**Kick-off: passive full-body exoskeleton for costume and airsoft use**

Film costume departments and airsoft outfitters want a wearable exoskeleton that looks like military hardware and that a performer can really run, kneel and aim in. They buy single suits and fit each to one wearer. We expect 40 a year.

**Wearer and fit**
- 170 to 190 cm tall, 60 to 100 kg.
- It hangs on the customers' usual plate carrier, whose back is 10 mm thick, and on a 50 mm belt, 5 mm thick. Wearers keep their own boots.
- The wearer gets out unaided.

**Movement**
- No motors, batteries or electronics.
- At least 50° of forward stoop, 120° at the hip, 145° at the knee and 130° at the elbow.
- The suit bears its own legs in a crouch and its own arms when aiming. It isn't asked to lift the wearer or his rifle.

**Limits**
- At most 8.5 kg with carrier and belt.
- At most 550 mm across the hips, standing, at the widest setting.

**Loads and duty**
- A 250 N sideways knock on a hip joint while standing, and a 100 N push fore or aft on top of a shoulder, leave no damage.
- Five years of weekends: walking and running without limit, and 3,000 crouches to full depth.
- Sand, mud and rain. No grease near costumes.
- Metric ISO screws, so that a wardrobe team can repair it.

**Cost**
Aim for a works cost of €3,000 a suit, with any tooling paid off in the first year.

**Means**
We are a small prop and product workshop with a lathe, a mill, welding, a paint booth, a sewing room and several kinds of printer. Local suppliers do casting, moulding, sheet work, composites, springs, coatings and machining.

## Design

**What the wearer and the knocks ask**

The wearer drives every joint, so the frame must follow him and survive bumps. A sideways knock counts most at the hip, where the joint stands well forward of its supports. A push on top of the shoulder bends whatever carries the shoulder on the back. The suit's own weight sets the springs.

**One chain outside each limb**

I put a single strut on the outer side of each limb; struts on the inner thighs would meet in walking. Each arm gets six axes and each leg seven, so that the shoulder and hip joints needn't sit exactly on the human ones. Elbow and knee hubs are lined up by the length settings.

Human thighs and shins each vary by about 0.245 × 200 = 49 mm between the shortest and tallest wearer. Three settings 15 mm apart put the worst misfit near 10 mm. The upper arm has four settings. Forearm, shoulder and hip width change by exchanging the wrist cuff, the crank and the hip link.

**A back that grows when he stoops**

A rigid spine bar would be cheapest. But the frame's pivots lie about 100 mm behind the line that his back bends about, so a 50° stoop lengthens that path by 100 × 0.87 = 87 mm. A bar would drag the belt upward.

I use five ball joints, each on a slide. Four slides open 15 mm and the lowest 54 mm, 114 mm in all. Each joint bends 12° forward, which gives 60°. The sliders are flat aluminium links with bought spherical bearings, and an elastic cord draws them shut.

**Shoulders on a metal plate**

The top of the shoulder link lies 226 mm from its hinge. With the link at its steepest, a 100 N push there acts about 187 mm from the barrel's axis, or 19 N m. On the fork above the link it brings about 22 N m. I estimate that 19 N m puts 240 MPa into a 4 mm back plate of 6061-T6, so 22 would put in 240 × 22/19 = 278 MPa and just pass the yield of 276. The plate is therefore 5 mm thick and sees 278 × (4/5)² = 178 MPa.

The same push pulls the lower screw of each shoulder root with an estimated 1,390 N, for which an insert has too little margin. This screw goes right through to a locknut. Its bare head would press on the nylon with about 60 MPa and dent it; a 9 mm washer brings that down to 1,390 / 48 = 29 MPa.

The link has a 10 mm aluminium tongue. At its eye, 12 mm of width is left beside the bush. The push on the fork acts about 270 mm from the hinge: 100 × 270 / (12 × 10² / 6) = 135 MPa.

**Hip pivots sized by their levers**

The hip hub's front rim stands 89 mm in front of the swing pivot's seam and 193 mm in front of the corner's. A 250 N knock there asks 22 and 48 N m. The seats are estimated to bear 28 and 52 N m at 0.6 of the nylon's yield, with axles of 12 and 14 mm. The root sees about 50 N m. I hold its 10 mm axle at both ends, for an estimated 70.

Most axles are 7075 aluminium, hard-anodised. The two root axles are stainless. Plastic bushes run dry, and an acetal ring closes each hub's rim against sand.

**Springs inside the hubs**

In a crouch the suit's leg and its share of the hip frame weigh about 8.8 N, referred to the hip. With the knee at 90° and 0.46 m as the mean length of thigh and shin, they ask 8.8 × 0.46 × sin 45° = 2.9 N m from hip and knee together.

A coil set outboard of the hub would take about 27 mm a side and bring the hips to some 541 mm, nearly the whole allowance. I sink it into both halves instead. The hub is then 36 mm thick with its cap.

In that pocket, 2.4 mm square wire gives 12.9 N mm a degree, and the two springs give about 3.0 N m with hip and knee both at 90°. Round wire of the same size has 0.59 of the stiffness, so 1.8 N m, and fails. At full travel each gives 12.9 × 194 = 2.5 N m.

At the shoulder root, 3 mm square wire gives about 3.7 N m when aiming, against an estimated 2.9 at worst. The shoulder lift has no spring. A coil big enough to help would leave no room for the fork's ears and tongue, and an outside strut would add cost and weight. The elbow has none either.

**Sixty shapes, forty suits**

There are about sixty printed shapes. Even at €3,000 a mould, tooling would be €180,000, or €4,500 on each first-year suit. That alone breaks the cost aim, so I print.

Pivot pieces, struts and sloping armour are PA12 from the powder bed, which needs no supports inside forks and pockets. Bearing seats are reamed afterwards. Flat housings, liners and lids are ABS filament prints, which are cheaper. They lie on a flat face.

Struts have aluminium cores 20 × 6 mm, with tapped holes for the length screws. Plates and cores are laser-cut, and axles are turned. Hollow covers have 2.4 mm walls.

**The military look**

Tan facets, slots and joint lines make the armour. The damper-shaped links on the back damp nothing; they follow the shoulder and end in a magnetic ball that lets go if they snag.

**Bought parts and cords**

Carrier, belt, pads, straps, bushes, bearings, inserts and ISO screws are bought. Spacers pass through carrier and belt, so that tight screws don't crush them. Six 5 mm cords are tethers for looks. There are no cables.

**Building and servicing it**

The sacrum block comes first, then the spine upward, then the back plate with both shoulder roots. Shoulder links, hip frames, legs and arms are built aside and hung on. The sacrum cover, harness and cords follow.

A torsion spring goes in free. The second half slides down the axle, takes the spring's leg, turns by the preload and drops over its stop. Two M4 screws set a strut's length, while a third keeps its core in place. The hip's corner cap snaps off to reach the screw under it when the hip link is exchanged. So does the cap on each shoulder root, once the root is off the back plate; a glued one would have to be broken. The hip's 11 mm hooks would break into the spring's pocket there. Hooks of 8 mm leave 2.9 mm of nylon over it, and strain by 1.5 × 1.2 × 0.5 / 8² = 1.4% as they snap in.

**Check against the brief**

- **Volume:** met; nothing needs a mould.
- **Cost:** not costed. Printing, laser-cut plates and bought harness serve it, but quotes for a whole suit have to be added up against the €3,000 before release.
- **Fit:** to be tested on the shortest, tallest, lightest and heaviest wearers. The trunk has no length setting; beside a 50° stoop the slides can spare it 114 − 87 = 27 mm outward and 25 mm inward, and the belt's height has to take up the rest.
- **Carrier, belt and boots:** met for the 10 mm back and the 50 × 5 mm belt, once four holes are made in the carrier and two in the belt; the strap's fit on different boots is to be tested.
- **Getting out unaided:** to be tested, with a side-release belt and hook-and-loop straps.
- **Movement:** met at the joints, with 60° of stoop, 175° at the hip, 165° at the knee and 150° at the elbow, against 50, 120, 145 and 130°.
- **No power:** met.
- **Own legs in a crouch:** when hip and knee bend alike, not shown at 90°, where 3.0 against 2.9 N m is too close for an estimated weight, but met by calculation at 150°, with an estimated 4.5 against 3.9; missed with the trunk upright, where the hip's spring gives less. The same springs resist lifting a foot. The knee needs a stiffer spring in a roomier hub, since today's pocket would leave it overstressed; its size and life have to be worked out, and it will resist the foot more.
- **Own arms when aiming:** missed. The root is borne, but the wearer supplies about 1.8 N m at the shoulder lift. The lift needs a sprung outside strut after all; its size, and whether the elbow needs one, have to be worked out.
- **Mass:** the budget is 6.5 kg; a piece-by-piece estimate is nearer 7.5. Both are under 8.5, but leave out the shoulder lift's struts and the larger knee hubs; to be confirmed on the scale with these fitted.
- **Hip width:** met, 487 mm with the widest link, against 550.
- **Hip knock:** to be tested. The corner pivot has the least margin.
- **Shoulder push:** to be tested on the fork above a link at its steepest, where the back plate sees an estimated 178 MPa against a yield of 276. The lugs of the root's stop take the same 22 N m, against an estimated 24 at 0.6 of the nylon's yield.
- **Life:** to be tested. I expect no limit in walking and running, but only 10,000 to 20,000 crouches to the very end of travel.
- **Sand, rain and grease:** dry bushes meet the grease rule. Sand and mud are to be tested. The screws and washers are stainless, since blackened and zinc ones would rust. The spring pins, plate springs, spine bearings and magnet cups are still plain or blackened steel, and will need replacing when they rust. The pins, springs and bearings must be stainless too, and the cups of a stainless steel that is magnetic.
- **Repair:** met, with metric screws, and with caps that snap off where they cover one.

The back module rests on the carrier, and no load path runs from back to ground. That keeps him free to run and lie prone.

**Springs that fall short**

The model that follows doesn't have the shoulder lift's struts yet, nor the knee's stiffer springs and larger hubs. Both hold up its release. Nor does it have the stainless pins, springs, bearings and cups, but these can be exchanged on a finished suit.

design.py (build123d, millimetres) builds the pieces and their assembly, and ends with product, the parts list, where each made piece names the folder of its shop programs. Its other words: bodies: what moves as one, the first standing still; joins: how the copies of a body hold; joints: a tree, each at 0 in the pose drawn; stops: copies that meet at the end of a range; loops: pins that close a linkage; springs: their two ends; cables: drawn only; order: each copy with the way it comes from, and how far; show: about six seconds of the product at work; stands: false if it is held, hung or bolted down; yearly: how many are made in a year; spec: the ratings, loads, sizes and flows of such a product. Part 1 of 4:

FILE: design.py
import math
from contextlib import contextmanager
from typing import NamedTuple

from build123d import *


# Back and hip pieces are drawn as seen from behind: x to the wearer's right, y up, z away from the wearer.
# Limb pieces hang along -y with z outward. The right side is drawn; the left is its mirror image.

# ---------------------------------------------------------------- fits and standard parts
FIXED, MOVING, LEAD = 0.2, 0.3, 0.4  # printed clearances, and the lead-in of a bore
CLEAR = {3: 3.4, 4: 4.5, 5: 5.3}  # clearance holes
INSERT = {3: 5, 4: 8}  # lengths of the heat-set inserts; their holes are d + 1
SUNK = {3: (6.72, 1.86), 4: (8.96, 2.48), 6: (13.44, 3.72)}  # ISO 10642 head: across, high
BUTTON = {3: (5.7, 1.65), 4: (7.6, 2.2), 6: (10.5, 3.3)}  # ISO 7380 head
CAP = {3: (5.5, 3), 4: (7, 4), 5: (8.5, 5)}  # ISO 4762 head
KEY = {3: 2, 4: 2.5, 5: 4, 6: 4}  # hexagon sockets
NUT = {4: (7, 3.2, 5), 5: (8, 4.7, 6.2), 6: (10, 5.2, 7)}  # ISO 10511: across flats, hexagon, overall
WASHER = {4: (9, 0.8)}  # ISO 7089 washer: across, thick
PITCH = {3: 0.5, 4: 0.7, 5: 0.8, 6: 1}
SPRING_PINS, SWELL = ((3, 10), (3, 24), (4, 32)), 0.8  # ISO 8752, and the room round one that stands 0.6 over size where it is free
SPACER_D, SPACER_BORE, PENNY_D, PENNY_T = 8, 4.3, 16, 1.2  # M4 round spacers and large washers
CLINCH_HOLE, CLINCH_D, CLINCH_H = 5.4, 7.9, 2  # M4 self-clinching nut
SHOULDER = {4: (6, 3, 7, 1.5, 7, 3), 5: (6, 4, 8, 2, 9, 4)}  # length, thread, its length, neck, head, high
# Screws without a locknut are set with a threadlocker that is safe on plastics: M3 at 0.3 N m, M4 at 0.8 N m

# ---------------------------------------------------------------- the wearer's size
# Forearm, shoulders and hips are set by exchanged pieces: the wrist cuff, the crank and the hip link come in steps -1, 0 and 1
SETTING_STEP = 15
FOREARM_SIZE, SHOULDER_SIZE, HIP_SIZE = 0, -1, 0
CRANK_EXTRA, HIP_EXTRA = (SHOULDER_SIZE + 1) * SETTING_STEP / 2, HIP_SIZE * SETTING_STEP / 2  # on each side; the narrowest crank just clears the top fork

# ---------------------------------------------------------------- main pivots, along z from the seam between their halves
# A swivel's axle is pinned deep in one half and runs in two bushes of the other; a clevis holds its axle at both ends.
# A hub's axle has a head, and a thrust ring takes the tilt at the rim and shuts sand out. A fork has a sleeve through both ears.
SWIVEL, CLEVIS, HUB, FORK = "swivel", "clevis", "hub", "fork"
GAP, HALF = 1, 15  # a bush's flange fills the gap between the halves; a hub's halves reach this far from the seam
END_PLAY, SIDE_PLAY = 0.4, 0.2  # of a main pivot, whose M6 clamps only metal, at 3 N m; on each side of a small one
AXLE_PLAY, AXLE_BORE, AXLE_THREAD, AXLE_EDGE = 0.05, 5, 14, 0.4
AXLE_PIN, AXLE_PIN_D, AXLE_PIN_L = 13, 3, 24  # a swivel's cross pin, and its depth
AXLE_FLATS, AXLE_HEAD_H = 17, 2.5
WASHER_D, WASHER_BORE, WASHER_T, AXLE_SCREW_L = 18, 6.4, 1.6, 12  # ISO 7093 M6, under a button screw
THRUST_W, THRUST_SPIGOT = 2.3, 0.6
SLEEVE_D, SLEEVE_BORE, SLEEVE_HEAD_D, SLEEVE_HEAD_H, SLEEVE_EDGE = 7.95, 6.2, 16, 4, 0.3
TONGUE_TOP, FORK_HEAD, NUT_SEAT = 11, 21, 7  # the tongue's far face, where the sleeve's head bears, and the depth of its end
TONGUE_R, EAR_R = 11, 16


class Bush(NamedTuple):
    name: str
    bore: float
    outside: float
    flange: float
    length: float
    grams: float


AXLE_BUSH, FORK_BUSH = Bush("Bush", 10, 12, 18, 10, 0.7), Bush("Short bush", 8, 10, 15, 5.5, 0.37)
STOUT_BUSH, CORNER_BUSH = Bush("Stout bush", 12, 14, 20, 9, 0.77), Bush("Corner bush", 14, 16, 22, 12, 1.08)


class Axle(NamedTuple):
    name: str
    bush: Bush
    seat: float  # its depth in the half that holds it
    top: float  # the far face of the half that turns on it
    beyond: float = GAP + END_PLAY  # from there to its washer

    @property
    def d(self):
        return self.bush.bore - AXLE_PLAY

    @property
    def end(self):
        return self.top + self.beyond


SWIVEL_AXLE, STOUT_AXLE, CORNER_AXLE = Axle("Swivel axle", AXLE_BUSH, 19, 21), Axle("Stout axle", STOUT_BUSH, 22, 23), Axle("Corner axle", CORNER_BUSH, 32, 27)
CLEVIS_EAR = 7.6
ROOT_AXLE, HUB_AXLE = Axle("Root axle", AXLE_BUSH, AXLE_HEAD_H, 34, GAP + END_PLAY + CLEVIS_EAR + MOVING), Axle("Hub axle", AXLE_BUSH, HALF, 10.5, MOVING)


class Stop(NamedTuple):
    """Lugs on one half of a pivot, which run in grooves of the other."""

    inner: float
    outer: float
    high: float
    wide: float  # degrees
    lugs: int = 1
    overrun: float = 0  # degrees of groove past the range's upper end, where the links themselves meet


# At 0.6 of the nylon's yield these bear 8, 24 and 22 N m. They lie beyond the wearer's own range; a deep kneel is borne by the struts, not by a lug.
TWIST_STOP, BARREL_STOP, HUB_STOP = Stop(9.3, 12.2, 10, 90), Stop(15.5, 19, 8, 60, 2), Stop(18.6, 24.2, 7.5, 60)


class Coil(NamedTuple):
    """A torsion spring of square wire with straight tangential legs. Wound up, it keeps its wire and its height, and so gets narrower."""

    wire: float  # across its flats
    radius: float  # free
    turns: float  # in the middle of the joint's range
    high: float  # from leg to leg; the coils never touch
    sunk: float  # into the axle's half
    preload: float  # degrees at the start of the joint's range
    leg: float

    @property
    def foot(self):  # the middle of the lower leg
        return FIXED + self.wire / 2 - self.sunk

    @property
    def top(self):
        return self.foot + self.high + self.wire / 2


# A free spring stands higher than the stop's lug. The other half is slid down the axle on to the lug, where its slot takes
# the whole leg, and is turned by the preload until the lug drops into its groove
# The springs give slight relief: each bears the suit's own links at its joint, and what is over goes to the wearer.
# Square wire gives more torque than round in the same pocket. All are stress-relieved
HIP_COIL = Coil(2.4, 15.6, 7.6, 20.5, 11.6, 15, 14.5)  # hip and knee straighten the leg in a crouch, and bear on the boot through the struts
KNEE_COIL = HIP_COIL._replace(preload=30)
BARREL_COIL = Coil(3, 12.4, 3.3, 13.4, 5, 20, 10.5)  # holds the shoulder link back against the raised arm; stiff, with little preload for the hanging one
COIL_PLAY, LEG_AT = 0.4, 30  # round the free coil and inside the fully wound one; degrees from the coil's end to the middle of a leg's slot

# ---------------------------------------------------------------- covers
WALL, SEAT = 2.4, 0.1  # a cover's wall, and its play on what carries it
SLOT_L, SLOT_W = 7, 2.2
SEAM, MARK, MARK_LINE = 0.6, (10, 8), 1.6  # the joint line over a crease, and the U-shaped grooves beside it
TETHER_D, TETHER_DEEP, CORD_D = 5, 7, 4

# ---------------------------------------------------------------- spine; a vertebra's origin is its cross screw
SPINE_PITCH, VERTEBRAE = 63, 4
# The pivots lie 100 behind the line that the wearer's back bends about: a stoop of 60 degrees draws the spine out by up to 113, and the slides give 114
SLIDE_IN, SLIDE_OUT, SACRUM_SLIDE_OUT = 5, 15, 54
SPINE_BEND, SPINE_SWAY = (-7, 12), 7  # degrees in each of the five joints: back and forward, and to each side or in twist
CORE = [(22, -11), (22, 4), (14, 21.5)]  # half sections, x and z
NECK = [(17, -9), (17, 3), (11, 16)]
HOOD = [(19.5, -20), (19.5, 3.5), (13.5, 18.8)]  # the room that the neck below swings in; its roof is the backward stop
SHOULDER_FRONT, SHOULDER_TOP = 16, 1  # a slider's shoulder, which goes out with the slide and meets the ledge above it: the forward stop
SPINE_LEDGE, SPINE_LEDGE_W = [(SHOULDER_TOP, -4), (SHOULDER_TOP, -SHOULDER_FRONT), (5, -SHOULDER_FRONT), (9.5, -10), (9.5, -4)], 24  # in y and z as it lies on the shoulder
CORE_SIDE = [(-18, -11), (17, -11), (17, 16), (2, 21.5), (-18, 21.5)]
WING = [(21, -17), (39, -14), (42.5, -10), (42.5, 4), (25, 19), (21, 19)]
WING_Z = (-10, -5)
WING_TIER, WING_TIER_Z = [(21, -18), (37, -22), (44, -15), (44, 2), (21, 2)], -12.5  # the thin second plate under a wing
NECK_FIN, NECK_FIN_Z = [(16, 14), (24, 14), (27, 27), (27, 31), (16, 31)], (-9, -6.5)
NECK_FOOT, NECK_TOP, RAIL_TOP, RAIL_Z = 47, 17, 9, 11.5  # below the next cross screw
SPINE_SLOT_W, SPINE_SLOT_FLOOR, CORD_Z = 14, 10.2, 13
SLIDER_T, SLIDER_H, SLIDER_L, SACRUM_SLIDER_L, SLIDER_EYE_R = 5, 13, 46.5, 92, 10.5
SLIDE_PIN_D, SLIDE_PIN_L, SLIDE_PIN_DROP = 4, 32, 24
GE5_BORE, GE5_D, GE5_BALL, GE5_BALL_W, GE5_RING_W = 5, 14, 10, 6, 4  # ISO 12240-1 spherical plain bearing
CROSS_HEAD_X, CROSS_NUT_X = 15, 13

# ---------------------------------------------------------------- back module; origin under the centre cover's lower edge
BACK_T, PLATE_T = 5, 3  # the back plate, which carries both shoulders, and the sacrum plate
BACK_PLATE = [(0, -9), (21, -9), (21, -47), (32, -47), (32, -20), (61, -18), (61, -4), (51, 10), (52, 46), (46, 88), (68, 96), (98, 126), (102, 152), (68, 180), (34, 186), (0, 186)]
BACK_WINDOW, BACK_WINDOW_Y = (56, 64, 14), 93
BACK_WING_WINDOW = [(46, 122), (72, 116), (88, 130), (68, 146), (64, 171), (42, 176)]
CENTRE_PLAN = [(49, 0), (59, 46), (42, 139)]
CENTRE_SIDE = [(0, 0), (0, 38), (46, 46), (139, 35), (139, 0)]
CENTRE_NOTCH, CENTRE_WINDOW_Z = [(31, -1), (19, 30)], 30
CENTRE_SLOTS = ([(39, 9, 70), (48, 39, 45)], [(47, 9, -45), (32, 85, 55)])  # x, y and angle on the lower and the upper facet
CENTRE_SCREWS = (17, 68)  # along y, in both side walls
CENTRE_SCREW_Z, HOUSING_H, HOUSING_TOP, NOSE_W, NOSE_TOP = 16, 29, 89, 21, 144
HOUSING_ROOM = [(30, 32), (31, 43), (50, 43), (50, 58), (43, 62), (40, HOUSING_TOP - 3), (NOSE_W - 3, HOUSING_TOP - 3), (NOSE_W - 3, 126)]
HOUSING_SCREWS = [(-37, 36), (37, 36), (0, 132)]
LATCH, LATCH_H = [(13, -0.8), (22.5, 9), (12, 28)], 37
LATCH_TAB = (10, 12, 24)  # half width, reach over the yoke, and its seat there
LATCH_SCREWS = [(-7, 12), (7, 12)]
BRIDGE, BRIDGE_H, BRIDGE_SEAT, BRIDGE_THREAD = [(26, 145), (36, 188)], 17, 12, 3
BRIDGE_SCREWS = [(x * s, y) for x, y in ((22, 157), (26, 177)) for s in (-1, 1)]
INSET, INSET_Z, INSET_SCREW = [(11, 163), (18, 188)], 9, (0, 174)
YOKE = [(0, -1), (26.8, -1), (26.8, -12), (32.8, -24.4), (32.8, -43), (29.5, -47.5), (23.5, -47.5), (20.5, -43), (20.5, -37), (16, -34), (0, -34)]
YOKE_H, YOKE_SEAT = 29, 19
YOKE_ARM = [(27, -12), (31, -1), (58, -1), (63.5, -7), (72, -43), (59, -46), (53.4, -26), (42, -26), (42, -24), (33, -24)]
YOKE_SCREWS, ARM_SCREW, ARM_BOLT, ARM_HIDDEN_SCREW = [(-26.6, -41), (26.6, -41)], (54, -10), (35, -12), (35, 20)  # the bolt has a washer, for the pull of a pushed shoulder
ARM_FOOT = (29, 41, 27, 18)  # x from and to, reach and height of the yoke arm's foot, which takes the swivel's stop moment
BARREL_CAP_D, BARREL_CAP_H, BARREL_CAP_RIBS = 30, 5.5, 4  # the ribs' pitch
TOP_PIN = (0, -22, 7)  # the spine's top cross screw
CLAMPS = ((30, 58), (11, 151))  # x and y of the two vest clamps' screws
CLAMP_BAR, BAR_T, VEST_T = (130, 20), 4, 10  # the bars lie inside the vest; spacers carry the screws' pull through its back
STANDOFF = VEST_T + PENNY_T  # a second spacer and a washer
BACK_PAD, BELT_PAD_W, PAD_T = (140, 140), 110, 14  # foam pads between the bars and the wearer

# ---------------------------------------------------------------- upper plates and their side links; origin on the plate's pivot
PLATE_PIVOT, PLATE_POST = (58, 104), 20
UPPER_PLATE = [(-13, 106), (51, 106), (58, 66), (57, 17), (30, -7), (21, -7), (-2, 21), (-15, 21), (-23, 40)]
UPPER_LEDGE = [(-8, 0), (-13, 22), (10, 22), (30, 0), (32, -11), (20, -12), (4, -8)]
UPPER_LEDGE_HOLE = (-1, 14.5)
UPPER_POCKET = [(-10, 28), (2, 28), (24, 2), (31, 6), (31, 33), (50, 37), (50, 66), (45, 98), (18, 98), (18, 76), (28, 60), (28, 42), (8, 42), (8, 72), (-14, 72), (-16, 42)]
UPPER_VENTS = range(23, 102, 6)  # along the outer flank
UPPER_SLOTS = [(-5, 101.5, 0, 8), (51, 80, -80, 8), (-15.5, 62, 81, 16)]  # x, y, angle, length
UPPER_FOOT, UPPER_SEAM, UPPER_TOP, UPPER_HUB, UPPER_HUB_D = 1, 11, 19, 19.4, 18
# A spring presses each plate on a rubber washer with 66 N: it holds 0.4 N m, and its weight asks 0.07
PLATE_WIRE, PLATE_SPRING_D, PLATE_COILS, PLATE_SPRING_FREE, PLATE_SPRING_L = 1.4, 12, 3, 18, 12
UPPER_SCREWS = [(8, 85), (38, 25)]
PLATE_SWING, PLATE_STOP_R, PLATE_STOP_AT = (-18, 2), 55, 70  # a shoulder screw runs in the back plate, with its head behind it
LINK_Z, EYE_REACH, DAMPER_L, DAMPER_D, ELBOW_L, ELBOW_BODY, ELBOW_LAP = 28, 15, 62, 14, 52, 34, 17
EYE_FOOT = PLATE_POST + PENNY_T - LINK_Z
ROD_D, ROD_L, ROD_GROOVE, ROD_PIN = 8, 22, 5, (16, 4.1)  # the eye's rod in the damper; its pin's place along it and off its axis
BALL_AT, BALL_D, BALL_STUD, CUP_FACE = (110, 6), 13, 12, 5  # y and z on the shoulder link's flank; a magnet cup holds the ball

# ---------------------------------------------------------------- shoulder
BARREL_AT, BARREL_RISE, BARREL_D, BARREL_SEAM, BARREL_L = (66, -44, 12), 14, 42, 11, 46
BAND_D, BAND_BORE, BAND_X, BAND_W, BAND_EDGES = 43, 39, 13, 6, (0.5, 0.3)
LINK_START, LINK_CREASE, LINK_UPPER, LINK_BEND, LINK_FACE = 41, 126, 132, 30, 15
LINK_WIDTHS, LINK_DEPTHS = (29, 42, 27), (26, 24)  # half widths at root, crease and tip; depths of the two facets
LINK_SLOTS = ([(23, 52, 50), (34, 118, -55)], [(34, 8, 40), (21, 123, -50)])
LINK_NOTCH = [(45, 15), (32, 22), (31, 33), (45, 40)]  # sunk into both edges of the upper facet
LINK_RIBS, LINK_SCREW_Z = (55, 150), (-1, -15)
LINK_CORE = [(TONGUE_R, 0), (TONGUE_R, 52), (7, 104)]  # half outline of the aluminium tongue that runs on into the shoulder beam
ROOT_SCREW, ROOT_SEAT, BEAM_SCREWS, BEAM_SEAT = 31, -3, (52, 96), -5  # the screws that hold link root and beam on that core
HORN_X, HORN_Y, HORN_Z = 24, 8, 0  # the link root's two square corners, which land on the root fork at the ends of the hinge's range
ROOT_BLOCK = [(HORN_X, HORN_Y), (HORN_X, LINK_START - FIXED)]
ROOT_CREST = [(20, 33), (20, LINK_START - FIXED), (13, LINK_START + 5)]
ROOT_PANEL = [(9, 20), (19.5, 11.5), (21, 11.5), (21, 31), (9, 31)]
ANVIL_R, ANVIL_W = 22, 20  # the top fork's two wings, on which the crank's flanks land
TIP_SEAM, TIP_D, TIP_NOTCH, FORK_REACH, CRANK_DROP, CRANK_OUT, NECK_D = 124, 28, 119, 32, 55, 34 + CRANK_EXTRA, 28
CRANK_SIDE = [(-11, 17), *[(y, CRANK_OUT + z) for y, z in ((-11, 2), (0, 13), (26, 13), (42, 10), (42, -10), (TONGUE_R + 2, -10))], (TONGUE_R, ANVIL_R), (TONGUE_R, 17)]

# ---------------------------------------------------------------- limbs
STRUT_T, CARRIER_IN, LINER_T = 14, 11.5, 3
LIMB_IN = CARRIER_IN + LINER_T
BOSS, BOSS_IN = 9, 6.5  # a limb cover's screw bosses, and their middle from its flank
CARRIER_NECK = [(11, -14), (14, -11), (14, 10), (11, 13)]  # half section, x and z
CORE_W, CORE_T, CORE_END, CORE_KEEPER = 20, 6, 12, 102  # aluminium cores; from their end to the first hole, and to the screw that keeps them in
CORE_SLOT_W = 9  # lightens a core's far end, where the strut takes its load over


class Core(NamedTuple):
    length: float
    span: float  # between the two screws of a joint
    pairs: int  # of tapped holes, a step apart


ARM_CORE, LEG_CORE = Core(160, 30, 1), Core(215, 45, 3)


class Limb(NamedTuple):
    stations: tuple  # y of the cover's top, crease and bottom
    widths: tuple  # half widths there
    faces: tuple  # z of its outer face there
    bosses: tuple  # y of the cover's screws
    strut_w: float
    strut_top: float
    length: float  # from the twist to the next hinge
    core: Core
    settings: tuple  # steps from the one in use


ARM = Limb((-17, -85, -240), (21, 27, 20.5), (12, 15, 12), (-58, -120), 30, -165, 355, ARM_CORE, (-1, 0, 1, 2))
THIGH = Limb((-3, -65, -193), (24, 31, 23.5), (15.6, 18, 12), (-42, -76), 36, -100, 440, LEG_CORE, (-1, 0, 1))
ELBOW_D, FOREARM_BAR, FOREARM, CUFF_D, CUFF_BORE, CUFF_H, CUFF_LAP, CUFF_STRAP = 50, 200, 255 + FOREARM_SIZE * SETTING_STEP, 110, 98, 26, 10, 16
CUFF_ROUND = 2.5  # both mouths of the cuff's bore
HUB_D, HUB_CAP_T, HUB_RING_T, HUB_RING_D, HUB_SCREW_R = 54, 3, 3, 50, 20.5
JOGGLE = (-340, -368)  # where the thigh strut steps in toward the knee
SHIN_W, SCARF, SCARF_REACH = 38, 9, (60, 150)  # the folded shin lies in a scarf of the thigh strut, and the lands above it are the knee's stop
CALF_POST, CALF_POST_W = [(-110, 2), (-85.5, -14.5), (-85.5, -19), (-120.5, -19), (-132, 2)], 20  # holds the calf off, so that the hub clears the knee; it leans to pass the folded thigh
CALF_PAD = (20, 34, 5)
SHIN_BAR, BOOT_TOP, BOOT_END, BOOT_T, ANKLE = 310, 241, 465, 14, 435
BOOT_RIB_X, BOOT_RIB_W, BOOT_RIB_H = 14.5, 3, 2  # two ribs of the bracket lie in grooves of the shin strut
BOOT_PLAN = [(19, -BOOT_END), (23, -SHIN_BAR - 30), (22, -SHIN_BAR - 4)]
BOOT_SCREWS, BOOT_SCREW_Z = (-352, -408), -7
BOOT_SLOTS = [(15, -SHIN_BAR - 14, 70), (15, -SHIN_BAR - 42, 90), (15, -SHIN_BAR - 57, 90), (11, -BOOT_END + 14, -70)]
STRAP_T, SADDLE_T, SHOE_T = 2, 2.5, 10.3
FOREARM_STRAPS, CALF_STRAP, ANKLE_STRAP = ((-42, 50, 46, 450), (-158, 25, 36, 320)), (-103, 25, 60, 560), (0, 25, 46, 450)  # y, width, radius as worn, and length

# ---------------------------------------------------------------- hip frame; origin between the two root pivots
SACRUM_COVER, SACRUM_Z, SACRUM_SEAT = [(19, -53), (29, -6), (20, 21)], (31, 37), 34.6
SACRUM_BLOCK, SACRUM_FOOT = [(17.5, -51), (20.5, -30), (20.5, 19)], -14
SACRUM_NOTCH, SACRUM_INSET, SACRUM_SLOTS = [(7, -6), (11, 21)], [(6.8, -5.8), (10.4, 19)], [(18, 8, 75), (14.5, -43, -70)]
SACRUM_SCREWS, SACRUM_PIN = [(-9, -26), (9, -26)], (0, 46, 12)
SACRUM_PLATE_SCREWS, BELT_SCREWS, BELT_Y = [(-6.5, 12), (6.5, 12)], [(-11, -40), (11, -40)], -40
SACRUM_KEY = [(9, -14), (9, 4)]  # stands in a window of the plate and takes its sideways load
BELT, BELT_W, BELT_T, BELT_BAR = (326, 240, 118), 50, 5, (90, 30)  # across, deep, corner
HIP_ROOT_X, HIP_EYE_D, HIP_CREASE, HIP_SWEEP = 35, 28, (39, -32, 8), 12
HIP_EYE_Z = (SACRUM_FOOT + GAP, SACRUM_FOOT + ROOT_AXLE.top)  # between a wing of the sacrum plate and an ear of the block
HIP_NOSE = (22, 6, 5)  # reach, half width and top of the eye's nose, whose window in the block ends the root's range
HIP_ARM_H, HIP_ARM_T, HIP_PLATE_END, HIP_CORNER = 34, 22, 57, 62
CORNER_D, CORNER_RING, CORNER_MID, CORNER_CAP_D, CORNER_CAP_H = 44, 6, 18, 30, 5.2  # along the corner from its seam: the groove, and the link's middle
# The caps over the corner's and the barrel's screws snap in on a hook above and one below, and are prised off at a notch underneath
HOOKS, HOOK_R, HOOK_T, HOOK_W, HOOK_TIP, HOOK_CATCH = (90, 270), 14, 1.2, 7, 2.8, 0.5
CORNER_HOOK_L, BARREL_HOOK_L = 11, 8  # the barrel's are short, to clear its spring
PRISE_AT, PRISE_W = 55, 4
HIP_PLATE = [(-43, 17), (0, 23), (57, 20), (57, -20), (0, -23), (-33, -19), (-35, -7), (-43, -2)]
HIP_PLATE_SIDE = [(-43, 11), (-43, 14), (0, 22), (57, 19), (57, 11)]
HIP_PLATE_ROOM = [(-24, 13), (44, 13), (44, -13), (12, -13), (12, -5), (0, -5), (0, -13), (-24, -13)]
HIP_PLATE_SLOTS = ([(15, 37, -45)], [(15, 7, 45), (12.5, 50, 45)])
HIP_WEB = [(-0.5, -48), (-12.5, -3), (8, 10), (33, -17), (33, -48)]  # from the root's eye down into the arm
HIP_GUSSET = (-12, -36, 10, 34)  # in y and in x, where the web starts and ends thinning toward the arm
HIP_LOBE, HIP_LOBE_Z = [(-11, -36), (-4, -32), (1, -32), (1, -48), (-11, -48)], (21, 26.5)  # the arm's end, beside the sacrum cover
HIP_LOBE_ROOM = [(10, -60), (10, -38), (15, -27), (30, -27), (30, -60)]  # it swings into the sacrum block, clear of the cover's inserts
HIP_PLATE_SCREW, HIP_PLATE_SEAT, HIP_PLATE_HIDDEN, HIP_HIDDEN_SEAT = (-35, 9), 13.4, (6, -11), 6
HIP_LINK_OUT, HIP_LINK_REACH, HIP_LINK_H, HIP_BLOCK_W, HIP_HUB, ROTOR_DROP = 58 + HIP_EXTRA, 100, 36, 32, (5, 0, -62), 44
HIP_LINK = [(16, GAP), (16, 17), (6 - HIP_LINK_OUT, 87), (-16 - HIP_LINK_OUT, 87), (-16, 6), (-16, GAP)]
HIP_LINK_PANEL = [(8, 3), (12.5, 7.5), (12.5, 42), (8, 46.5)]  # sunk round the swing's screw
HIP_LINK_ROOM = [(-22, 22), (-16, 26), (-15, 41), (13 - HIP_LINK_OUT, 69), (8 - HIP_LINK_OUT, 64)]  # a box section, emptied toward the wearer

# ---------------------------------------------------------------- the plate carrier: y, z of its back, half width, depth
VEST = [(-210, -64, 168, 221), (20, -BACK_T - STANDOFF, 175, 262), (185, -BACK_T - STANDOFF, 165, 240), (232, -34, 150, 200)]
VEST_FRONT = [(190, -215), (190, -90), (128, -45), (104, 50), (110, 240)]
VEST_HEM = [(-215, -75), (-115, -320), (-215, -320)]  # it rises toward the chest
VEST_CORNER, VEST_STRAP, PALS_ROWS, PALS = 95, (60, 108), (-200, -150, -100, -50), (25, 38)

STANCE = Pos(0, 0, 644.6) * Rot(0, 0, 36) * Rot(46, 0, 0) * Rot(0, 0, 2)
SPINE_POSE = [(3, 3, -1), (3, 3, -1), (2, 2, -1), (2, 1, -1), (1, 1, -2)]  # bend, lean and twist, from the sacrum up
SPINE_STRAIGHT = [(3, 1.5), (3, 1.5), (2, 1), (1.5, 0), (2, 0)]  # the tilt and lean that take each joint's lean and twist out again
POSE = {  # right, left
    "shoulder swivel": (3, -6), "shoulder hinge": (39, 50), "top swivel": (-47, -25), "shoulder lift": (104, 83), "arm twist": (-30, -4), "elbow": (100, 9),
    "upper plate": (0, 0), "hip root": (3, -5), "hip corner": (24, 15), "hip swing": (-2, -32), "hip": (93, 168), "thigh twist": (10, -21), "knee": (127, 97), "ankle": (0, 0),
}


# ================================================================ joints
class Pivot(NamedTuple):
    on: str
    moves: str
    rest: Location  # the moving link at zero, in the link that carries it
    axis: tuple
    limits: tuple
    kind: str | None = None
    seam: Location = Location()  # in the moving link: z from the axle's half to the bush's
    bush_moves: bool = True
    stop: Stop | None = None
    lug: float = 0  # the directions of the stop's lug and of the axle's pin, from the seam's x
    pin: float = 0
    coil: Coil | None = None
    axle: Axle = SWIVEL_AXLE

    def turn(self, angle):
        return Location((0, 0, 0), self.axis, angle)

    @property
    def hand(self):  # +1 if the bush's half turns anticlockwise over the axle's as the angle grows
        return round(Plane(self.seam).z_dir.dot(Vector(self.axis))) * (1 if self.bush_moves else -1)

    @property
    def bush_seam(self):
        return self.seam if self.bush_moves else self.rest * self.seam

    @property
    def axle_seam(self):
        return self.rest * self.seam if self.bush_moves else self.seam

    @property
    def cross_pin(self):  # z along the pin, from its end
        return self.axle_seam * Rot(0, 0, self.pin) * Pos(-AXLE_PIN_L / 2, 0, -AXLE_PIN) * ACROSS

    @property
    def leg(self):  # the direction of the coil's lower end, such that its upper leg lies between the grooves
        return self.lug + 180 / self.stop.lugs - self.hand * (LEG_AT + 360 * self.coil.turns)

    def wrap(self, angle):
        """Degrees round the coil from one leg's slot to the other's, at an angle of the joint."""
        return 360 * self.coil.turns + angle - sum(self.limits) / 2

    @property
    def free_wrap(self):
        return self.wrap(self.limits[0]) - self.coil.preload

    def coil_radius(self, angle):
        return round(self.coil.radius * self.free_wrap / self.wrap(angle), 2)

    def slack(self, angle):
        """Degrees that each leg turns back in its slot, until its tip bears on the outer wall."""
        coil = self.coil
        r, wall = self.coil_radius(angle) + coil.wire / 2, coil.radius + coil.wire / 2 + COIL_PLAY - FIXED
        return round(math.degrees(math.asin(wall / math.hypot(r, coil.leg)) - math.atan2(r, coil.leg)), 1)


def facing(origin, z, x=None):
    return Plane(origin=origin, x_dir=x, z_dir=z).location


HERE = Location()
LYING = Rot(0, 0, 90)  # long filament prints lie along x, as the printer's bed does
ACROSS, UPWARD = Plane.YZ.location, Plane.XZ.location  # for outlines in (y, z) along x, and in (x, z) along -y
UPPER_FACET = Pos(0, LINK_CREASE, LINK_FACE) * Rot(-LINK_BEND, 0, 0)
HIP_AXIS = Pos(HIP_CREASE) * Rot(0, HIP_SWEEP, 0)
TWIST_SEAM = facing((0, 0, 0), (0, -1, 0), (0, 0, 1))
LIMB_SEAM = -GAP - STRUT_T / 2

PIVOTS = {
    # Lugs in grooves, or faces of the two links, end each range
    "shoulder swivel": Pivot("back", "root fork", Pos(BARREL_AT) * Rot(0, 0, BARREL_RISE), (-1, 0, 0), (-25, 15), SWIVEL, facing((BARREL_SEAM, 0, 0), (-1, 0, 0), (0, 0, 1)), False, BARREL_STOP, pin=90, coil=BARREL_COIL, axle=STOUT_AXLE),
    "shoulder hinge": Pivot("root fork", "shoulder link", Pos(BARREL_L, 0, 0), (0, 0, -1), (34, 58), FORK),
    "top swivel": Pivot("shoulder link", "top fork", UPPER_FACET * Pos(0, TIP_SEAM, -LINK_FACE), (0, 1, 0), (-170, 50), SWIVEL, TWIST_SEAM, False, TWIST_STOP._replace(wide=80), lug=120, pin=90),
    "shoulder lift": Pivot("top fork", "crank", Pos(0, FORK_REACH, 0), (-1, 0, 0), (-10, 160), FORK, facing((-(TONGUE_TOP + GAP) / 2, 0, 0), (1, 0, 0), (0, 1, 0))),
    "arm twist": Pivot("crank", "upper arm", Pos(0, CRANK_DROP, CRANK_OUT) * Rot(0, 0, 180), (0, 1, 0), (-100, 100), SWIVEL, TWIST_SEAM, True, TWIST_STOP, lug=180),
    "elbow": Pivot("upper arm", "forearm", Pos(0, -ARM.length, LIMB_SEAM), (0, 0, 1), (0, 150), HUB, HERE, False, Stop(12, 22, 8, 80), lug=90, axle=HUB_AXLE),
    "upper plate": Pivot("back", "upper plate", Pos(PLATE_PIVOT), (0, 0, 1), PLATE_SWING),
    "hip root": Pivot("pelvis", "hip arm", Pos(HIP_ROOT_X, 0, 0), (0, 0, 1), (-15, 15), CLEVIS, Pos(0, 0, SACRUM_FOOT), axle=ROOT_AXLE),
    "hip corner": Pivot("hip arm", "hip link", HIP_AXIS * Pos(HIP_CORNER, 0, 0), (-1, 0, 0), (-30, 30), SWIVEL, facing((0, 0, 0), (1, 0, 0), (0, 0, 1)), True, Stop(12, 18, 7, 40, 2), lug=90, pin=90, axle=CORNER_AXLE),
    "hip swing": Pivot("hip link", "hip block", Pos(CORNER_MID, 0, 0) * Rot(0, -HIP_SWEEP, 0) * Pos(HIP_LINK_OUT, 0, -HIP_LINK_REACH), (0, 0, 1), (-35, 50), SWIVEL, HERE, False, Stop(10.5, 14.5, 9, 50, 2), lug=90, pin=90, axle=STOUT_AXLE),
    "hip": Pivot("hip block", "hip rotor", Pos(HIP_HUB) * Rot(0, 90, 0), (0, 0, 1), (-15, 175), HUB, HERE, False, HUB_STOP, lug=-90, coil=HIP_COIL, axle=HUB_AXLE),
    "thigh twist": Pivot("hip rotor", "thigh", Pos(0, -ROTOR_DROP, -STRUT_T / 2), (0, -1, 0), (-65, 65), SWIVEL, TWIST_SEAM, True, TWIST_STOP, lug=180, pin=90),
    "knee": Pivot("thigh", "shin", Pos(0, -THIGH.length, LIMB_SEAM), (0, 0, -1), (-10, 165), HUB, HERE, True, HUB_STOP._replace(overrun=3), coil=KNEE_COIL, axle=HUB_AXLE),
    "ankle": Pivot("shin", "ankle", Pos(0, -ANKLE, GAP - BOOT_T), (0, 0, 1), (-25, 25), None, HERE, False, Stop(11, 15, 4, 40, 2), lug=90),
}


# ================================================================ features; each acts on the part being built
ADD, CUT, KEEP = Mode.ADD, Mode.SUBTRACT, Mode.INTERSECT


def both(half):
    """A whole outline from its right half."""
    return [*half, *[(-x, y) for x, y in reversed(half) if x]]


def pair(x, y):
    return [(-x, y), (x, y)]


def turned(profile, at=HERE, mode=ADD):
    """Revolves an outline of (radius, z)."""
    with BuildPart() as feature:
        with BuildSketch(Plane.XZ):
            Polygon(*profile, align=None)
        revolve(axis=Axis.Z)
    add(at * feature.part, mode=mode)


def rod(d, z0, z1, at=HERE, mode=ADD, edge=0.0):
    r = d / 2
    rim = [(r - edge, z0), (r, z0 + edge), (r, z1 - edge), (r - edge, z1)] if edge else [(r, z0), (r, z1)]
    turned([(0, z0), *rim, (0, z1)], at, mode)


def bore(d, mouth, end, at=HERE, lead=LEAD):
    """A hole with a lead-in at its mouth."""
    r, way = d / 2, math.copysign(1, end - mouth)
    turned([(0, mouth), (r + lead, mouth), (r, mouth + way * lead), (r, end), (0, end)], at, CUT)


def slab(outline, z0, z1, at=HERE, mode=ADD, edge=0.0, corner=0.0, under=0.0):
    """Extrudes an outline, with rounded corners and a chamfer above and below."""
    with BuildPart() as feature:
        with BuildSketch(Plane.XY.offset(z0)) as sketch:
            Polygon(*outline, align=None)
            if corner:
                fillet(sketch.vertices(), corner)
        extrude(amount=z1 - z0, dir=(0, 0, 1))
        for size, end in ((edge, -1), (under, 0)):
            if size:
                chamfer(feature.edges().group_by(Axis.Z)[end], size)
    add(at * feature.part, mode=mode)


def block(x0, x1, y0, y1, z0, z1, at=HERE, mode=ADD, edge=0.0):
    with BuildPart() as feature:
        with Locations((x0, y0, z0)):
            Box(x1 - x0, y1 - y0, z1 - z0, align=Align.MIN)
        if edge:
            chamfer(feature.edges(), edge)
    add(at * feature.part, mode=mode)


def sector(r0, r1, start, sweep, z0, z1, at=HERE, mode=ADD):
    with BuildPart() as feature:
        with BuildSketch(Plane.XZ):
            Polygon((r0, z0), (r1, z0), (r1, z1), (r0, z1), align=None)
        revolve(axis=Axis.Z, revolution_arc=sweep)
    add(at * Rot(0, 0, start) * feature.part, mode=mode)


def hexagon(flats):
    return [(flats / math.sqrt(3) * math.cos(k * math.pi / 3), flats / math.sqrt(3) * math.sin(k * math.pi / 3)) for k in range(6)]


def slots(places, face, depth, length=SLOT_L, width=SLOT_W):
    """The short slots of the armour: (x, y, angle) on a facet."""
    with BuildSketch(Plane(face).offset(1)) as sketch:
        for x, y, angle in places:
            with Locations((x, y)):
                SlotOverall(length, width, rotation=angle)
    extrude(sketch.sketch, amount=-depth - 1, mode=CUT)


def mark(at):
    """A U-shaped groove that opens toward +y."""
    w, length = MARK[0] / 2, MARK[1]
    slab(both([(w, 0), (w, length), (w - MARK_LINE, length), (w - MARK_LINE, MARK_LINE)]), -WALL / 2, 1, at, CUT)


def joint_line(half, face, bevel, at):
    """The fine line over a cover's face and down its flanks."""
    outer = both([(half + 1, -40), (half + 1, face + 1)])
    inner = both([(half - SEAM, -40), (half - SEAM, face - SEAM - bevel), (half - SEAM - bevel, face - SEAM)])
    slab([*outer, *inner[::-1]], -SEAM / 2, SEAM / 2, at * UPWARD, CUT)


def mirrored_slots(places):
    return [(s * x, y, s * angle) for x, y, angle in places for s in (1, -1)]


def faceted(plan, side, bevel):
    """A plan outline cut to a side outline, with its long top edges bevelled."""
    with BuildPart() as body:
        slab(plan, -100, 100)
        slab(side, -100, 100, ACROSS, KEEP)
        if bevel:
            tops = [e for f in body.faces() if f.normal_at().Z > 0.7 for e in f.edges()]
            flanks = [e for f in body.faces() if abs(f.normal_at().X) > 0.7 for e in f.edges()]
            chamfer([e for e in tops if any(e.is_same(k) for k in flanks)], bevel)
    return body.part


def facet(a, b):
    """The facet from a to b of a side outline, with its origin at a."""
    return Pos(0, *a) * Rot(math.degrees(math.atan2(b[1] - a[1], b[0] - a[0])), 0, 0)


def inside(half, wall):
    """A half outline of two flanks, moved in square to each and carried on past its ends."""
    (x0, y0), (x1, y1), (x2, y2) = half
    lower, upper = (x1 - x0) / (y1 - y0), (x2 - x1) / (y2 - y1)
    a, b = x1 - wall * math.hypot(1, lower), x1 - wall * math.hypot(1, upper)
    crease = (b - a) / (lower - upper)
    return [(a + lower * (y0 - 5 - y1), y0 - 5), (a + lower * crease, y1 + crease), (b + upper * (y2 + 5 - y1), y2 + 5)]


def on_flank(half, y, z):
    """A place on the right flank of a half outline, z pointing out of it."""
    (x0, y0), (x1, y1) = next((a, b) for a, b in zip(half, half[1:]) if min(a[1], b[1]) <= y <= max(a[1], b[1]))
    slope = (x1 - x0) / (y1 - y0)
    return facing((x0 + slope * (y - y0), y, z), (1, -slope, 0), (0, 0, 1))


def flip(place):
    """The same place on the other side."""
    p = Plane(place)
    return facing((-p.origin.X, p.origin.Y, p.origin.Z), (-p.z_dir.X, p.z_dir.Y, p.z_dir.Z), (p.x_dir.X, -p.x_dir.Y, -p.x_dir.Z))


def flank_screws(half, spots):
    return [side for y, z in spots for side in (on_flank(half, y, z), flip(on_flank(half, y, z)))]


def sunk(places):
    """Where a cover's screws meet what carries it."""
    return [place * Pos(0, 0, -WALL - SEAT) for place in places]


def below(x, y, z):
    """A place whose z points at the wearer."""
    return Pos(x, y, z) * Rot(180, 0, 0)


def insert_hole(d, at, deeper=1.0):
    bore(d + 1, 0.2, -INSERT[d] - deeper, at, 0.5)


def countersink(d, depth, at):
    r, head = CLEAR[d] / 2, SUNK[d][0] / 2
    turned([(0, 2), (head, 2), (head, 0), (r, r - head), (r, -depth), (0, -depth)], at, CUT)


def counterbore(d, depth, at, head=CAP, above=30):
    r, wide = CLEAR[d] / 2, head[d][0] / 2 + MOVING
    turned([(0, above), (wide, above), (wide, 0), (r, 0), (r, -depth), (0, -depth)], at, CUT)


def tether_hole(at, depth=TETHER_DEEP + 1):
    bore(TETHER_D + FIXED, 0.5, -depth, at, 0.8)


def snap_seat(cap, length, prise, reach):
    """Slots for a cap's hooks, open to the recess of the pivot's washer, and the notch where the cap is prised off."""
    near, far, barb = HOOK_R - HOOK_T - 1, HOOK_R + FIXED, HOOK_R + HOOK_CATCH + 2 * MOVING
    floor, recess = -length - HOOK_TIP - 0.5, -GAP - END_PLAY - WASHER_T
    slot = [(0, 0), (far + LEAD, 0), (far, -LEAD), (far, -length), (barb, -length - 0.5), (barb, floor), (near, floor), (near, recess), (0, recess)]
    for angle in HOOKS:
        slab(slot, -HOOK_W / 2 - FIXED, HOOK_W / 2 + FIXED, cap * Rot(0, 0, angle) * UPWARD, CUT)
    block(0, reach, -PRISE_W / 2, PRISE_W / 2, -1, 10, cap * Rot(0, 0, prise), CUT)


def cap_hooks(length):
    back, barb, tip = HOOK_R - HOOK_T, HOOK_R + FIXED + HOOK_CATCH, -length - HOOK_TIP
    hook = [(back, 0), (HOOK_R, 0), (HOOK_R, -length), (barb, -length - 0.4), (barb, -length - 0.9), (HOOK_R - FIXED, tip), (back, tip)]
    for angle in HOOKS:
        slab(hook, -HOOK_W / 2, HOOK_W / 2, Rot(0, 0, angle) * UPWARD)


def spring_seat(pivot, at, depth, side):
    """A ring pocket with room for the coil both free and fully wound, and a tangential slot for its leg."""
    coil, lead = pivot.coil, math.copysign(LEAD, depth)
    inner, outer = pivot.coil_radius(pivot.limits[1]) - coil.wire / 2 - COIL_PLAY, coil.radius + coil.wire / 2 + COIL_PLAY
    turned([(inner - LEAD, 0), (inner, lead), (inner, depth), (outer, depth), (outer, lead), (outer + LEAD, 0)], at, CUT)
    near, far = inner + FIXED, outer - FIXED
    slab([(near - LEAD, 0), (near, lead), (near, depth), (far, depth), (far, lead), (far + LEAD, 0)], *sorted((0, -side * (coil.leg + 0.5))), at * UPWARD, CUT)


def stop_lug(pivot):
    r0, r1, high, wide, lugs, _ = pivot.stop
    for k in range(lugs):
        sector(r0, r1, pivot.lug + 360 * k / lugs - wide / 2, wide, -1, high, pivot.axle_seam)

def stop_groove(pivot, floor=GAP):
    r0, r1, high, wide, lugs, overrun = pivot.stop
    ends = sorted(pivot.lug - pivot.hand * angle for angle in (pivot.limits[0], pivot.limits[1] + overrun))
    for k in range(lugs):
        sector(r0 - MOVING, r1 + MOVING, 360 * k / lugs + ends[0] - wide / 2, ends[1] - ends[0] + wide, floor - 0.5, high + END_PLAY, pivot.bush_seam, CUT)


def axle_half(name, hub_d=HUB_D):
    """The half of a swivel or hub that holds the axle and the stop's lug. The axle's seat is reamed."""
    pivot = PIVOTS[name]
    at, r, seat = pivot.axle_seam, pivot.axle.bush.bore / 2, pivot.axle.seat
    turned([(0, 0), (r + LEAD, 0), (r, -LEAD), (r, -seat), (0, -seat - 0.6 * r)], at, CUT)
    if pivot.kind == HUB:
        slab(hexagon(AXLE_FLATS + MOVING), -HALF - 5, AXLE_HEAD_H - HALF, at, CUT)
        spigot = hub_d / 2 - THRUST_W - FIXED
        turned([(spigot - 1.2, -1), (spigot, -1), (spigot, THRUST_SPIGOT), (spigot - 1.2, THRUST_SPIGOT)], at)
    else:
        rod(AXLE_PIN_D, -1, AXLE_PIN_L + 1, pivot.cross_pin, CUT)
        for z in (-12, AXLE_PIN_L):
            rod(AXLE_PIN_D + SWELL, z, z + 12, pivot.cross_pin, CUT)
    stop_lug(pivot)
    if pivot.coil:
        spring_seat(pivot, at * Rot(0, 0, pivot.leg), -pivot.coil.sunk, -pivot.hand)


def bush_half(name, reach=None):
    """The half of a pivot that holds the bushes and the stop's groove; the washer's recess runs out to reach."""
    pivot = PIVOTS[name]
    at, size, top = pivot.bush_seam, pivot.axle.bush, pivot.axle.top
    bore(size.outside, GAP, top, at)  # reamed H7: the bush is sold over size for it, and its flange keeps it in
    bore(size.outside, top, GAP, at)
    if reach:
        rod(size.flange + 1, top, reach, at, CUT)
    if pivot.stop:
        stop_groove(pivot)
    if pivot.coil:
        spring_seat(pivot, at * Pos(0, 0, GAP) * Rot(0, 0, pivot.leg + pivot.hand * pivot.wrap(0)), pivot.coil.top + FIXED - GAP, pivot.hand)


def fork_half(name, flange=GAP, play=SIDE_PLAY):
    """A fork's throat, with room for the bushes' flanges if it has any, and the reamed bores in its ears."""
    pivot = PIVOTS[name]
    (low, high), throat, at = pivot.limits, (GAP - flange - play, TONGUE_TOP + flange + play), pivot.axle_seam
    for k in range(5):
        block(-TONGUE_R, TONGUE_R, 0, 26, *throat, pivot.rest * pivot.turn(low + (high - low) * k / 4) * pivot.seam, CUT)
    rod(2 * TONGUE_R + 1, *throat, at, CUT)
    bore(FORK_BUSH.bore, throat[0], -HALF - 1, at)
    slab(hexagon(NUT[6][0] + MOVING), -HALF - 5, -NUT_SEAT, at, CUT)
    bore(FORK_BUSH.bore, FORK_HEAD, 0, at)
    bore(SLEEVE_HEAD_D + 1, FORK_HEAD + SLEEVE_HEAD_H, FORK_HEAD, at, 0.8)


def on_link(name, end, *spots):
    """Spots on a fork's moving link, as they lie round the fork's seam at one end of the range."""
    pivot = PIVOTS[name]
    place = pivot.axle_seam.inverse() * pivot.rest * pivot.turn(pivot.limits[end]) * pivot.seam
    return [tuple((place * Pos(spot)).position)[:2] for spot in spots]


def screw_window(name, x0, x1, key):
    """Room to lay a swivel's second bush, washer and screw in from the side, and a hole for the key behind it."""
    at, w = PIVOTS[name].bush_seam, (WASHER_D + 1) / 2
    block(x0, x1, -w, w, SWIVEL_AXLE.top, SWIVEL_AXLE.end + WASHER_T + AXLE_SCREW_L + 6, at, CUT)
    rod(8, SWIVEL_AXLE.end, key, at, CUT)


def lying(shape):
    with BuildPart() as part:
        add(LYING * shape)
    return part.part


def left(make):
    return mirror(make(), Plane.YZ)


# ================================================================ spine
def spine_neck(pin, foot=NECK_FOOT, slider=SLIDER_L):
    """The slotted neck below a cross screw, with the slider's pocket and the hole for its pin."""
    slab(both(NECK), NECK_TOP, foot, pin * UPWARD)
    slab(both([(6, CORE[0][1]), (8, NECK[0][1])]), NECK_TOP, foot, pin * UPWARD)  # backs the pocket up
    slab(both([(13, RAIL_Z), NECK[-1]]), RAIL_TOP, NECK_TOP, pin * UPWARD)
    w = SPINE_SLOT_W / 2
    slab(both([(w, 0), (w, 1 - foot), (w - 3, -2 - foot)]), SPINE_SLOT_FLOOR, 25, pin, CUT)
    slab(both([(w + 1.5, 0), (w + 1.5, 0.4 - foot), (w - 2.4, -3.5 - foot)]), NECK[-1][1] - 1.2, 25, pin, CUT, under=1.4)
    block(-SLIDER_T / 2 - FIXED, SLIDER_T / 2 + FIXED, -slider - SLIDE_IN - 0.5, 0, -SLIDER_H / 2 - FIXED, SLIDER_H / 2 + FIXED, pin, CUT)
    bore(SLIDE_PIN_D, 22, -22, pin * Pos(0, -SLIDE_PIN_DROP, 0) * ACROSS)


def spine_socket(pin):
    """The hood and the ledge that stop the bend, the cheeks that stop lean and twist on the slider's eye, and the cord's way."""
    slab(both(HOOD), 8, 40, pin * UPWARD, CUT)
    slab(both([(15.7, 9), HOOD[-1]]), 0, 8, pin * UPWARD, CUT)
    stooped = pin * Rot(SPINE_BEND[1] + 0.8, 0, 0)
    slab(SPINE_LEDGE, -SPINE_LEDGE_W / 2, SPINE_LEDGE_W / 2, stooped * ACROSS)
    sway = math.radians(SPINE_SWAY + 1)
    grip, cheek = (GE5_BALL_W + FIXED) / 2, SLIDER_T / 2 * math.cos(sway) + SLIDER_EYE_R * math.sin(sway)
    rod(2 * SLIDER_EYE_R + 2, -cheek, cheek, pin * ACROSS, CUT)
    block(-cheek, cheek, -9, 0, -SLIDER_EYE_R - 1, SLIDER_EYE_R + 1, pin, CUT)
    block(-cheek - 1, cheek + 1, -12, SHOULDER_TOP, -SHOULDER_FRONT - 1, -6, stooped, CUT)  # the shoulder swings wider than the eye
    for side in (pin * ACROSS, pin * flip(ACROSS)):
        turned([(0, grip), (3.6, grip), (4.4, cheek), (0, cheek)], side)
    counterbore(5, 2 * CROSS_HEAD_X, pin * Pos(CROSS_HEAD_X, 0, 0) * ACROSS)
    slab(hexagon(NUT[5][0] + MOVING), -35, -CROSS_NUT_X, pin * ACROSS, CUT)
    rod(CORD_D + 1.5, -21, 1, pin * Pos(0, 0, CORD_Z) * UPWARD, CUT)


def make_vertebra():
    with BuildPart() as part:
        slab(both(CORE), -30, 30, UPWARD)
        slab(CORE_SIDE, -30, 30, ACROSS, KEEP)
        slab(WING, *WING_Z, edge=1.2)
        slab(WING_TIER, WING_TIER_Z, WING_Z[0], under=0.6)
        slab(NECK_FIN, *NECK_FIN_Z, edge=0.6)
        block(WING[2][0] - 1.2, 50, -5, -1, WING_TIER_Z, 0, mode=CUT)
        mirror(about=Plane.YZ)
        spine_neck(Pos(0, SPINE_PITCH, 0))
        spine_socket(HERE)
        block(-3, 3, -11, -5, CORE[-1][1] - 0.8, 25, mode=CUT)
    return part.part


def spine_slider(length, out):
    """A flat link: the bearing's eye with its shoulder, and a slot whose ends stop the spine's stretch."""
    w = SLIDER_H / 2
    with BuildPart() as part:
        with BuildSketch(Plane.XY.offset(-SLIDER_T / 2)) as sketch:
            Circle(SLIDER_EYE_R)
            RectangleRounded(SLIDER_H, length, 2, align=(Align.CENTER, Align.MAX))
            Polygon((0, SHOULDER_TOP), (0, -SLIDER_EYE_R), (w, -SLIDER_EYE_R), (SHOULDER_FRONT, -4), (SHOULDER_FRONT, SHOULDER_TOP), align=None)
            fillet([v for v in sketch.vertices() if abs(abs(v.X) - w) < 0.01 and v.Y > -SLIDER_EYE_R - 1], 2)
            fillet([v for v in sketch.vertices() if v.X > SLIDER_EYE_R - 1], 0.6)
            Circle(GE5_D / 2, mode=CUT)
            with Locations((0, (SLIDE_IN - out) / 2 - SLIDE_PIN_DROP)):
                SlotOverall(SLIDE_IN + out + SLIDE_PIN_D, SLIDE_PIN_D + SWELL, rotation=90, mode=CUT)
        extrude(amount=SLIDER_T)
    return part.part


def make_spine_slider():
    return spine_slider(SLIDER_L, SLIDE_OUT)


def make_sacrum_slider():
    return spine_slider(SACRUM_SLIDER_L, SACRUM_SLIDE_OUT)


# ================================================================ back module
CENTRE_PLACES = flank_screws(CENTRE_PLAN, [(y, CENTRE_SCREW_Z) for y in CENTRE_SCREWS])
BACK_HOLES = [*HOUSING_SCREWS, *LATCH_SCREWS, *YOKE_SCREWS, *pair(*ARM_SCREW), *pair(*ARM_BOLT), *pair(*ARM_HIDDEN_SCREW), *pair(*PLATE_PIVOT)]
CLAMP_HOLES = [spot for clamp in CLAMPS for spot in pair(*clamp)]


def make_back_plate():
    with BuildPart() as part:
        with BuildSketch(Plane.XY.offset(-BACK_T)) as sketch:
            Polygon(*both(BACK_PLATE), align=None)
            for side in (1, -1):
                Polygon(*[(side * x, y) for x, y in BACK_WING_WINDOW[::side]], align=None, mode=CUT)
            fillet([v for v in sketch.vertices() if abs(v.X) > 1], 3)
            for spots, d in ((BACK_HOLES, CLEAR[4]), (CLAMP_HOLES, CLINCH_HOLE), (BRIDGE_SCREWS, BRIDGE_THREAD), ([INSET_SCREW], CLEAR[3])):
                with Locations(*spots):
                    Circle(d / 2, mode=CUT)
            with Locations((0, BACK_WINDOW_Y)):
                RectangleRounded(*BACK_WINDOW, mode=CUT)
            ends = [math.radians(PLATE_STOP_AT + a) for a in (PLATE_SWING[0], sum(PLATE_SWING) / 2, PLATE_SWING[1])]
            for side in (1, -1):  # the upper plates' stop slots
                spots = [(side * (PLATE_PIVOT[0] + PLATE_STOP_R * math.cos(a)), PLATE_PIVOT[1] + PLATE_STOP_R * math.sin(a)) for a in ends]
                SlotArc(Edge.make_three_point_arc(*spots), CLEAR[5], mode=CUT)
        extrude(amount=BACK_T, dir=(0, 0, 1))
    return part.part


def clamp_bar(size, x):
    with BuildPart() as part:
        with BuildSketch():
            RectangleRounded(*size, 6)
        extrude(amount=BAR_T)
        for spot in pair(x, 0):
            countersink(4, BAR_T, Pos(*spot, BAR_T))  # no head presses on the wearer
    return part.part


def make_lower_clamp_bar():
    return clamp_bar(CLAMP_BAR, CLAMPS[0][0])


def make_upper_clamp_bar():
    return clamp_bar(CLAMP_BAR, CLAMPS[1][0])


def arm_foot_room(high):
    x0, x1, reach, _ = ARM_FOOT
    for side in (1, -1):
        block(*sorted((side * (x0 - MOVING), side * (x1 + MOVING))), -1, reach + MOVING, -1, high + MOVING, mode=CUT)


def centre_room(play):
    inset = WALL + play
    plan, end = inside(CENTRE_PLAN, inset), CENTRE_PLAN[2][1] - inset
    side = [(y, z - inset) for y, (_, z) in zip((inset, inset, plan[1][1], end, end), CENTRE_SIDE)]
    return faceted(both(plan), side, 2.5)


def make_centre_cover():
    with BuildPart() as part:
        add(faceted(both(CENTRE_PLAN), CENTRE_SIDE, 4))
        add(centre_room(0), mode=CUT)
        slab(both(CENTRE_NOTCH), -1, 50, mode=CUT)
        block(-NOSE_W - MOVING, NOSE_W + MOVING, CENTRE_PLAN[2][1] - 4, 150, -1, 50, mode=CUT)
        block(-70, 70, HOUSING_TOP + 2, 150, -1, UPPER_TOP + 3, mode=CUT)  # the upper plates pass under it
        arm_foot_room(ARM_FOOT[3])
        for place in CENTRE_PLACES:
            countersink(3, WALL + 1, place)
        for place in flank_screws(CENTRE_PLAN, [(CENTRE_SCREWS[1], CENTRE_WINDOW_Z)]):
            block(-6, 5, -16, 16, -1, 1, place, CUT)
        (_, foot), (crease, face) = CENTRE_SIDE[1:3]
        slab([(-1, foot - 3), (3, foot + 1), (-1, foot + 1)], -70, 70, ACROSS, CUT)  # the bevel of the lower edge
        nicks = Pos(CENTRE_PLAN[1][0] - 2, crease, face - 2) * Rot(0, 45, 0)
        for place in (nicks, flip(nicks)):  # across the side bevels, on the crease
            block(-5, 5, -SEAM, SEAM, -SEAM, 2, place, CUT)
        slots(mirrored_slots(CENTRE_SLOTS[0]), facet(*CENTRE_SIDE[1:3]), WALL + 0.5)
        slots(mirrored_slots(CENTRE_SLOTS[1]), facet(*CENTRE_SIDE[2:4]), WALL + 0.5)
    return part.part


def make_back_housing():
    with BuildPart() as part:
        block(-70, 70, 0, HOUSING_TOP, 0, HOUSING_H)
        add(centre_room(SEAT), mode=KEEP)
        block(-NOSE_W, NOSE_W, HOUSING_TOP - 1, NOSE_TOP, 0, HOUSING_H)
        slab(both([(LATCH[1][0] + FIXED, -1), (LATCH[1][0] + FIXED, LATCH[1][1]), (LATCH[2][0] + FIXED, LATCH[2][1] + FIXED)]), -1, 40, mode=CUT)
        slab(both(HOUSING_ROOM), -1, 40, mode=CUT, corner=2)
        arm_foot_room(HOUSING_H)
        for y in range(5, 25, 5):  # the slats beside the latch
            block(-CENTRE_NOTCH[0][0], CENTRE_NOTCH[0][0], y - 1, y + 1, HOUSING_H - 2, 40, mode=CUT)
        for x, y in HOUSING_SCREWS:
            insert_hole(4, below(x, y, 0), 2)
        for place in sunk(CENTRE_PLACES):
            insert_hole(3, place, 1.5)
    return part.part


def make_latch_block():
    with BuildPart() as part:
        slab(both(LATCH), 0, LATCH_H, edge=2.5)
        block(-LATCH_TAB[0], LATCH_TAB[0], FIXED - LATCH_TAB[1], 2, LATCH_TAB[2] + FIXED, LATCH_H + 3, edge=1)
        block(-3, 5, -9, -3, LATCH_H + 2, LATCH_H + 4, mode=CUT)
        for x, y in pair(7, LATCH[2][1] - 2):
            block(x - 1, x + 1, y - 2, y + 3, LATCH_H - 3, LATCH_H + 1, mode=CUT)
        for x, y in LATCH_SCREWS:
            insert_hole(4, below(x, y, 0), 2)
        slab(both([(13, 18), (9.5, 24.5)]), 0, LATCH_H - 6, mode=CUT)
    return part.part


def make_bridge():
    with BuildPart() as part:
        slab(both(BRIDGE), 0, BRIDGE_H, edge=2.5)
        slab(both([(INSET[0][0] + FIXED, INSET[0][1] - FIXED), (INSET[1][0] + FIXED, INSET[1][1] + 0.1)]), INSET_Z, 20, mode=CUT)
        block(-12, 12, 153, 160, BRIDGE_H - 1, 20, mode=CUT)
        for x, y in BRIDGE_SCREWS:
            counterbore(3, 20, Pos(x, y, BRIDGE_SEAT))
            block(*sorted((x, 2 * x)), y - 1.5, y + 1.5, BRIDGE_H - 3, 20, mode=CUT)
        for x, y in pair(14, BRIDGE[0][1]):
            block(x - 1.5, x + 1.5, y - 1, y + 5, BRIDGE_H - 3, 20, mode=CUT)
        rod(CLEAR[3], -1, 20, Pos(INSET_SCREW), CUT)
        for x, y in pair(*CLAMPS[1]):
            bore(CLINCH_D + 1, 0, 7, Pos(x, y))
    return part.part


def make_bridge_inset():
    with BuildPart() as part:
        slab(both(INSET), INSET_Z, BRIDGE_H + 1.5, edge=1)
        block(-6, 6, INSET[1][1] - 4, 190, BRIDGE_H - 1, 20, mode=CUT)
        insert_hole(3, below(*INSET_SCREW, INSET_Z), 3)
    return part.part


def make_yoke():
    with BuildPart() as part:
        slab(both(YOKE), 0, YOKE_H, edge=1)
        block(-LATCH_TAB[0] - FIXED, LATCH_TAB[0] + FIXED, -LATCH_TAB[1], 0, LATCH_TAB[2], 40, mode=CUT)
        block(-3.5, 3.5, -20, -11, YOKE_H - 1.5, 40, mode=CUT)
        spine_socket(Pos(TOP_PIN))
        block(-6, 6, -8, 0, 12, YOKE_H, mode=CUT)  # the cord's knot
        for x, y in YOKE_SCREWS:
            counterbore(4, 30, Pos(x, y, YOKE_SEAT))
    return part.part


YOKE_TETHER = facing((39, -24, 8), (0, -1, 0))
BARREL_CAP = PIVOTS["shoulder swivel"].bush_seam * Pos(0, 0, STOUT_AXLE.end + WASHER_T)
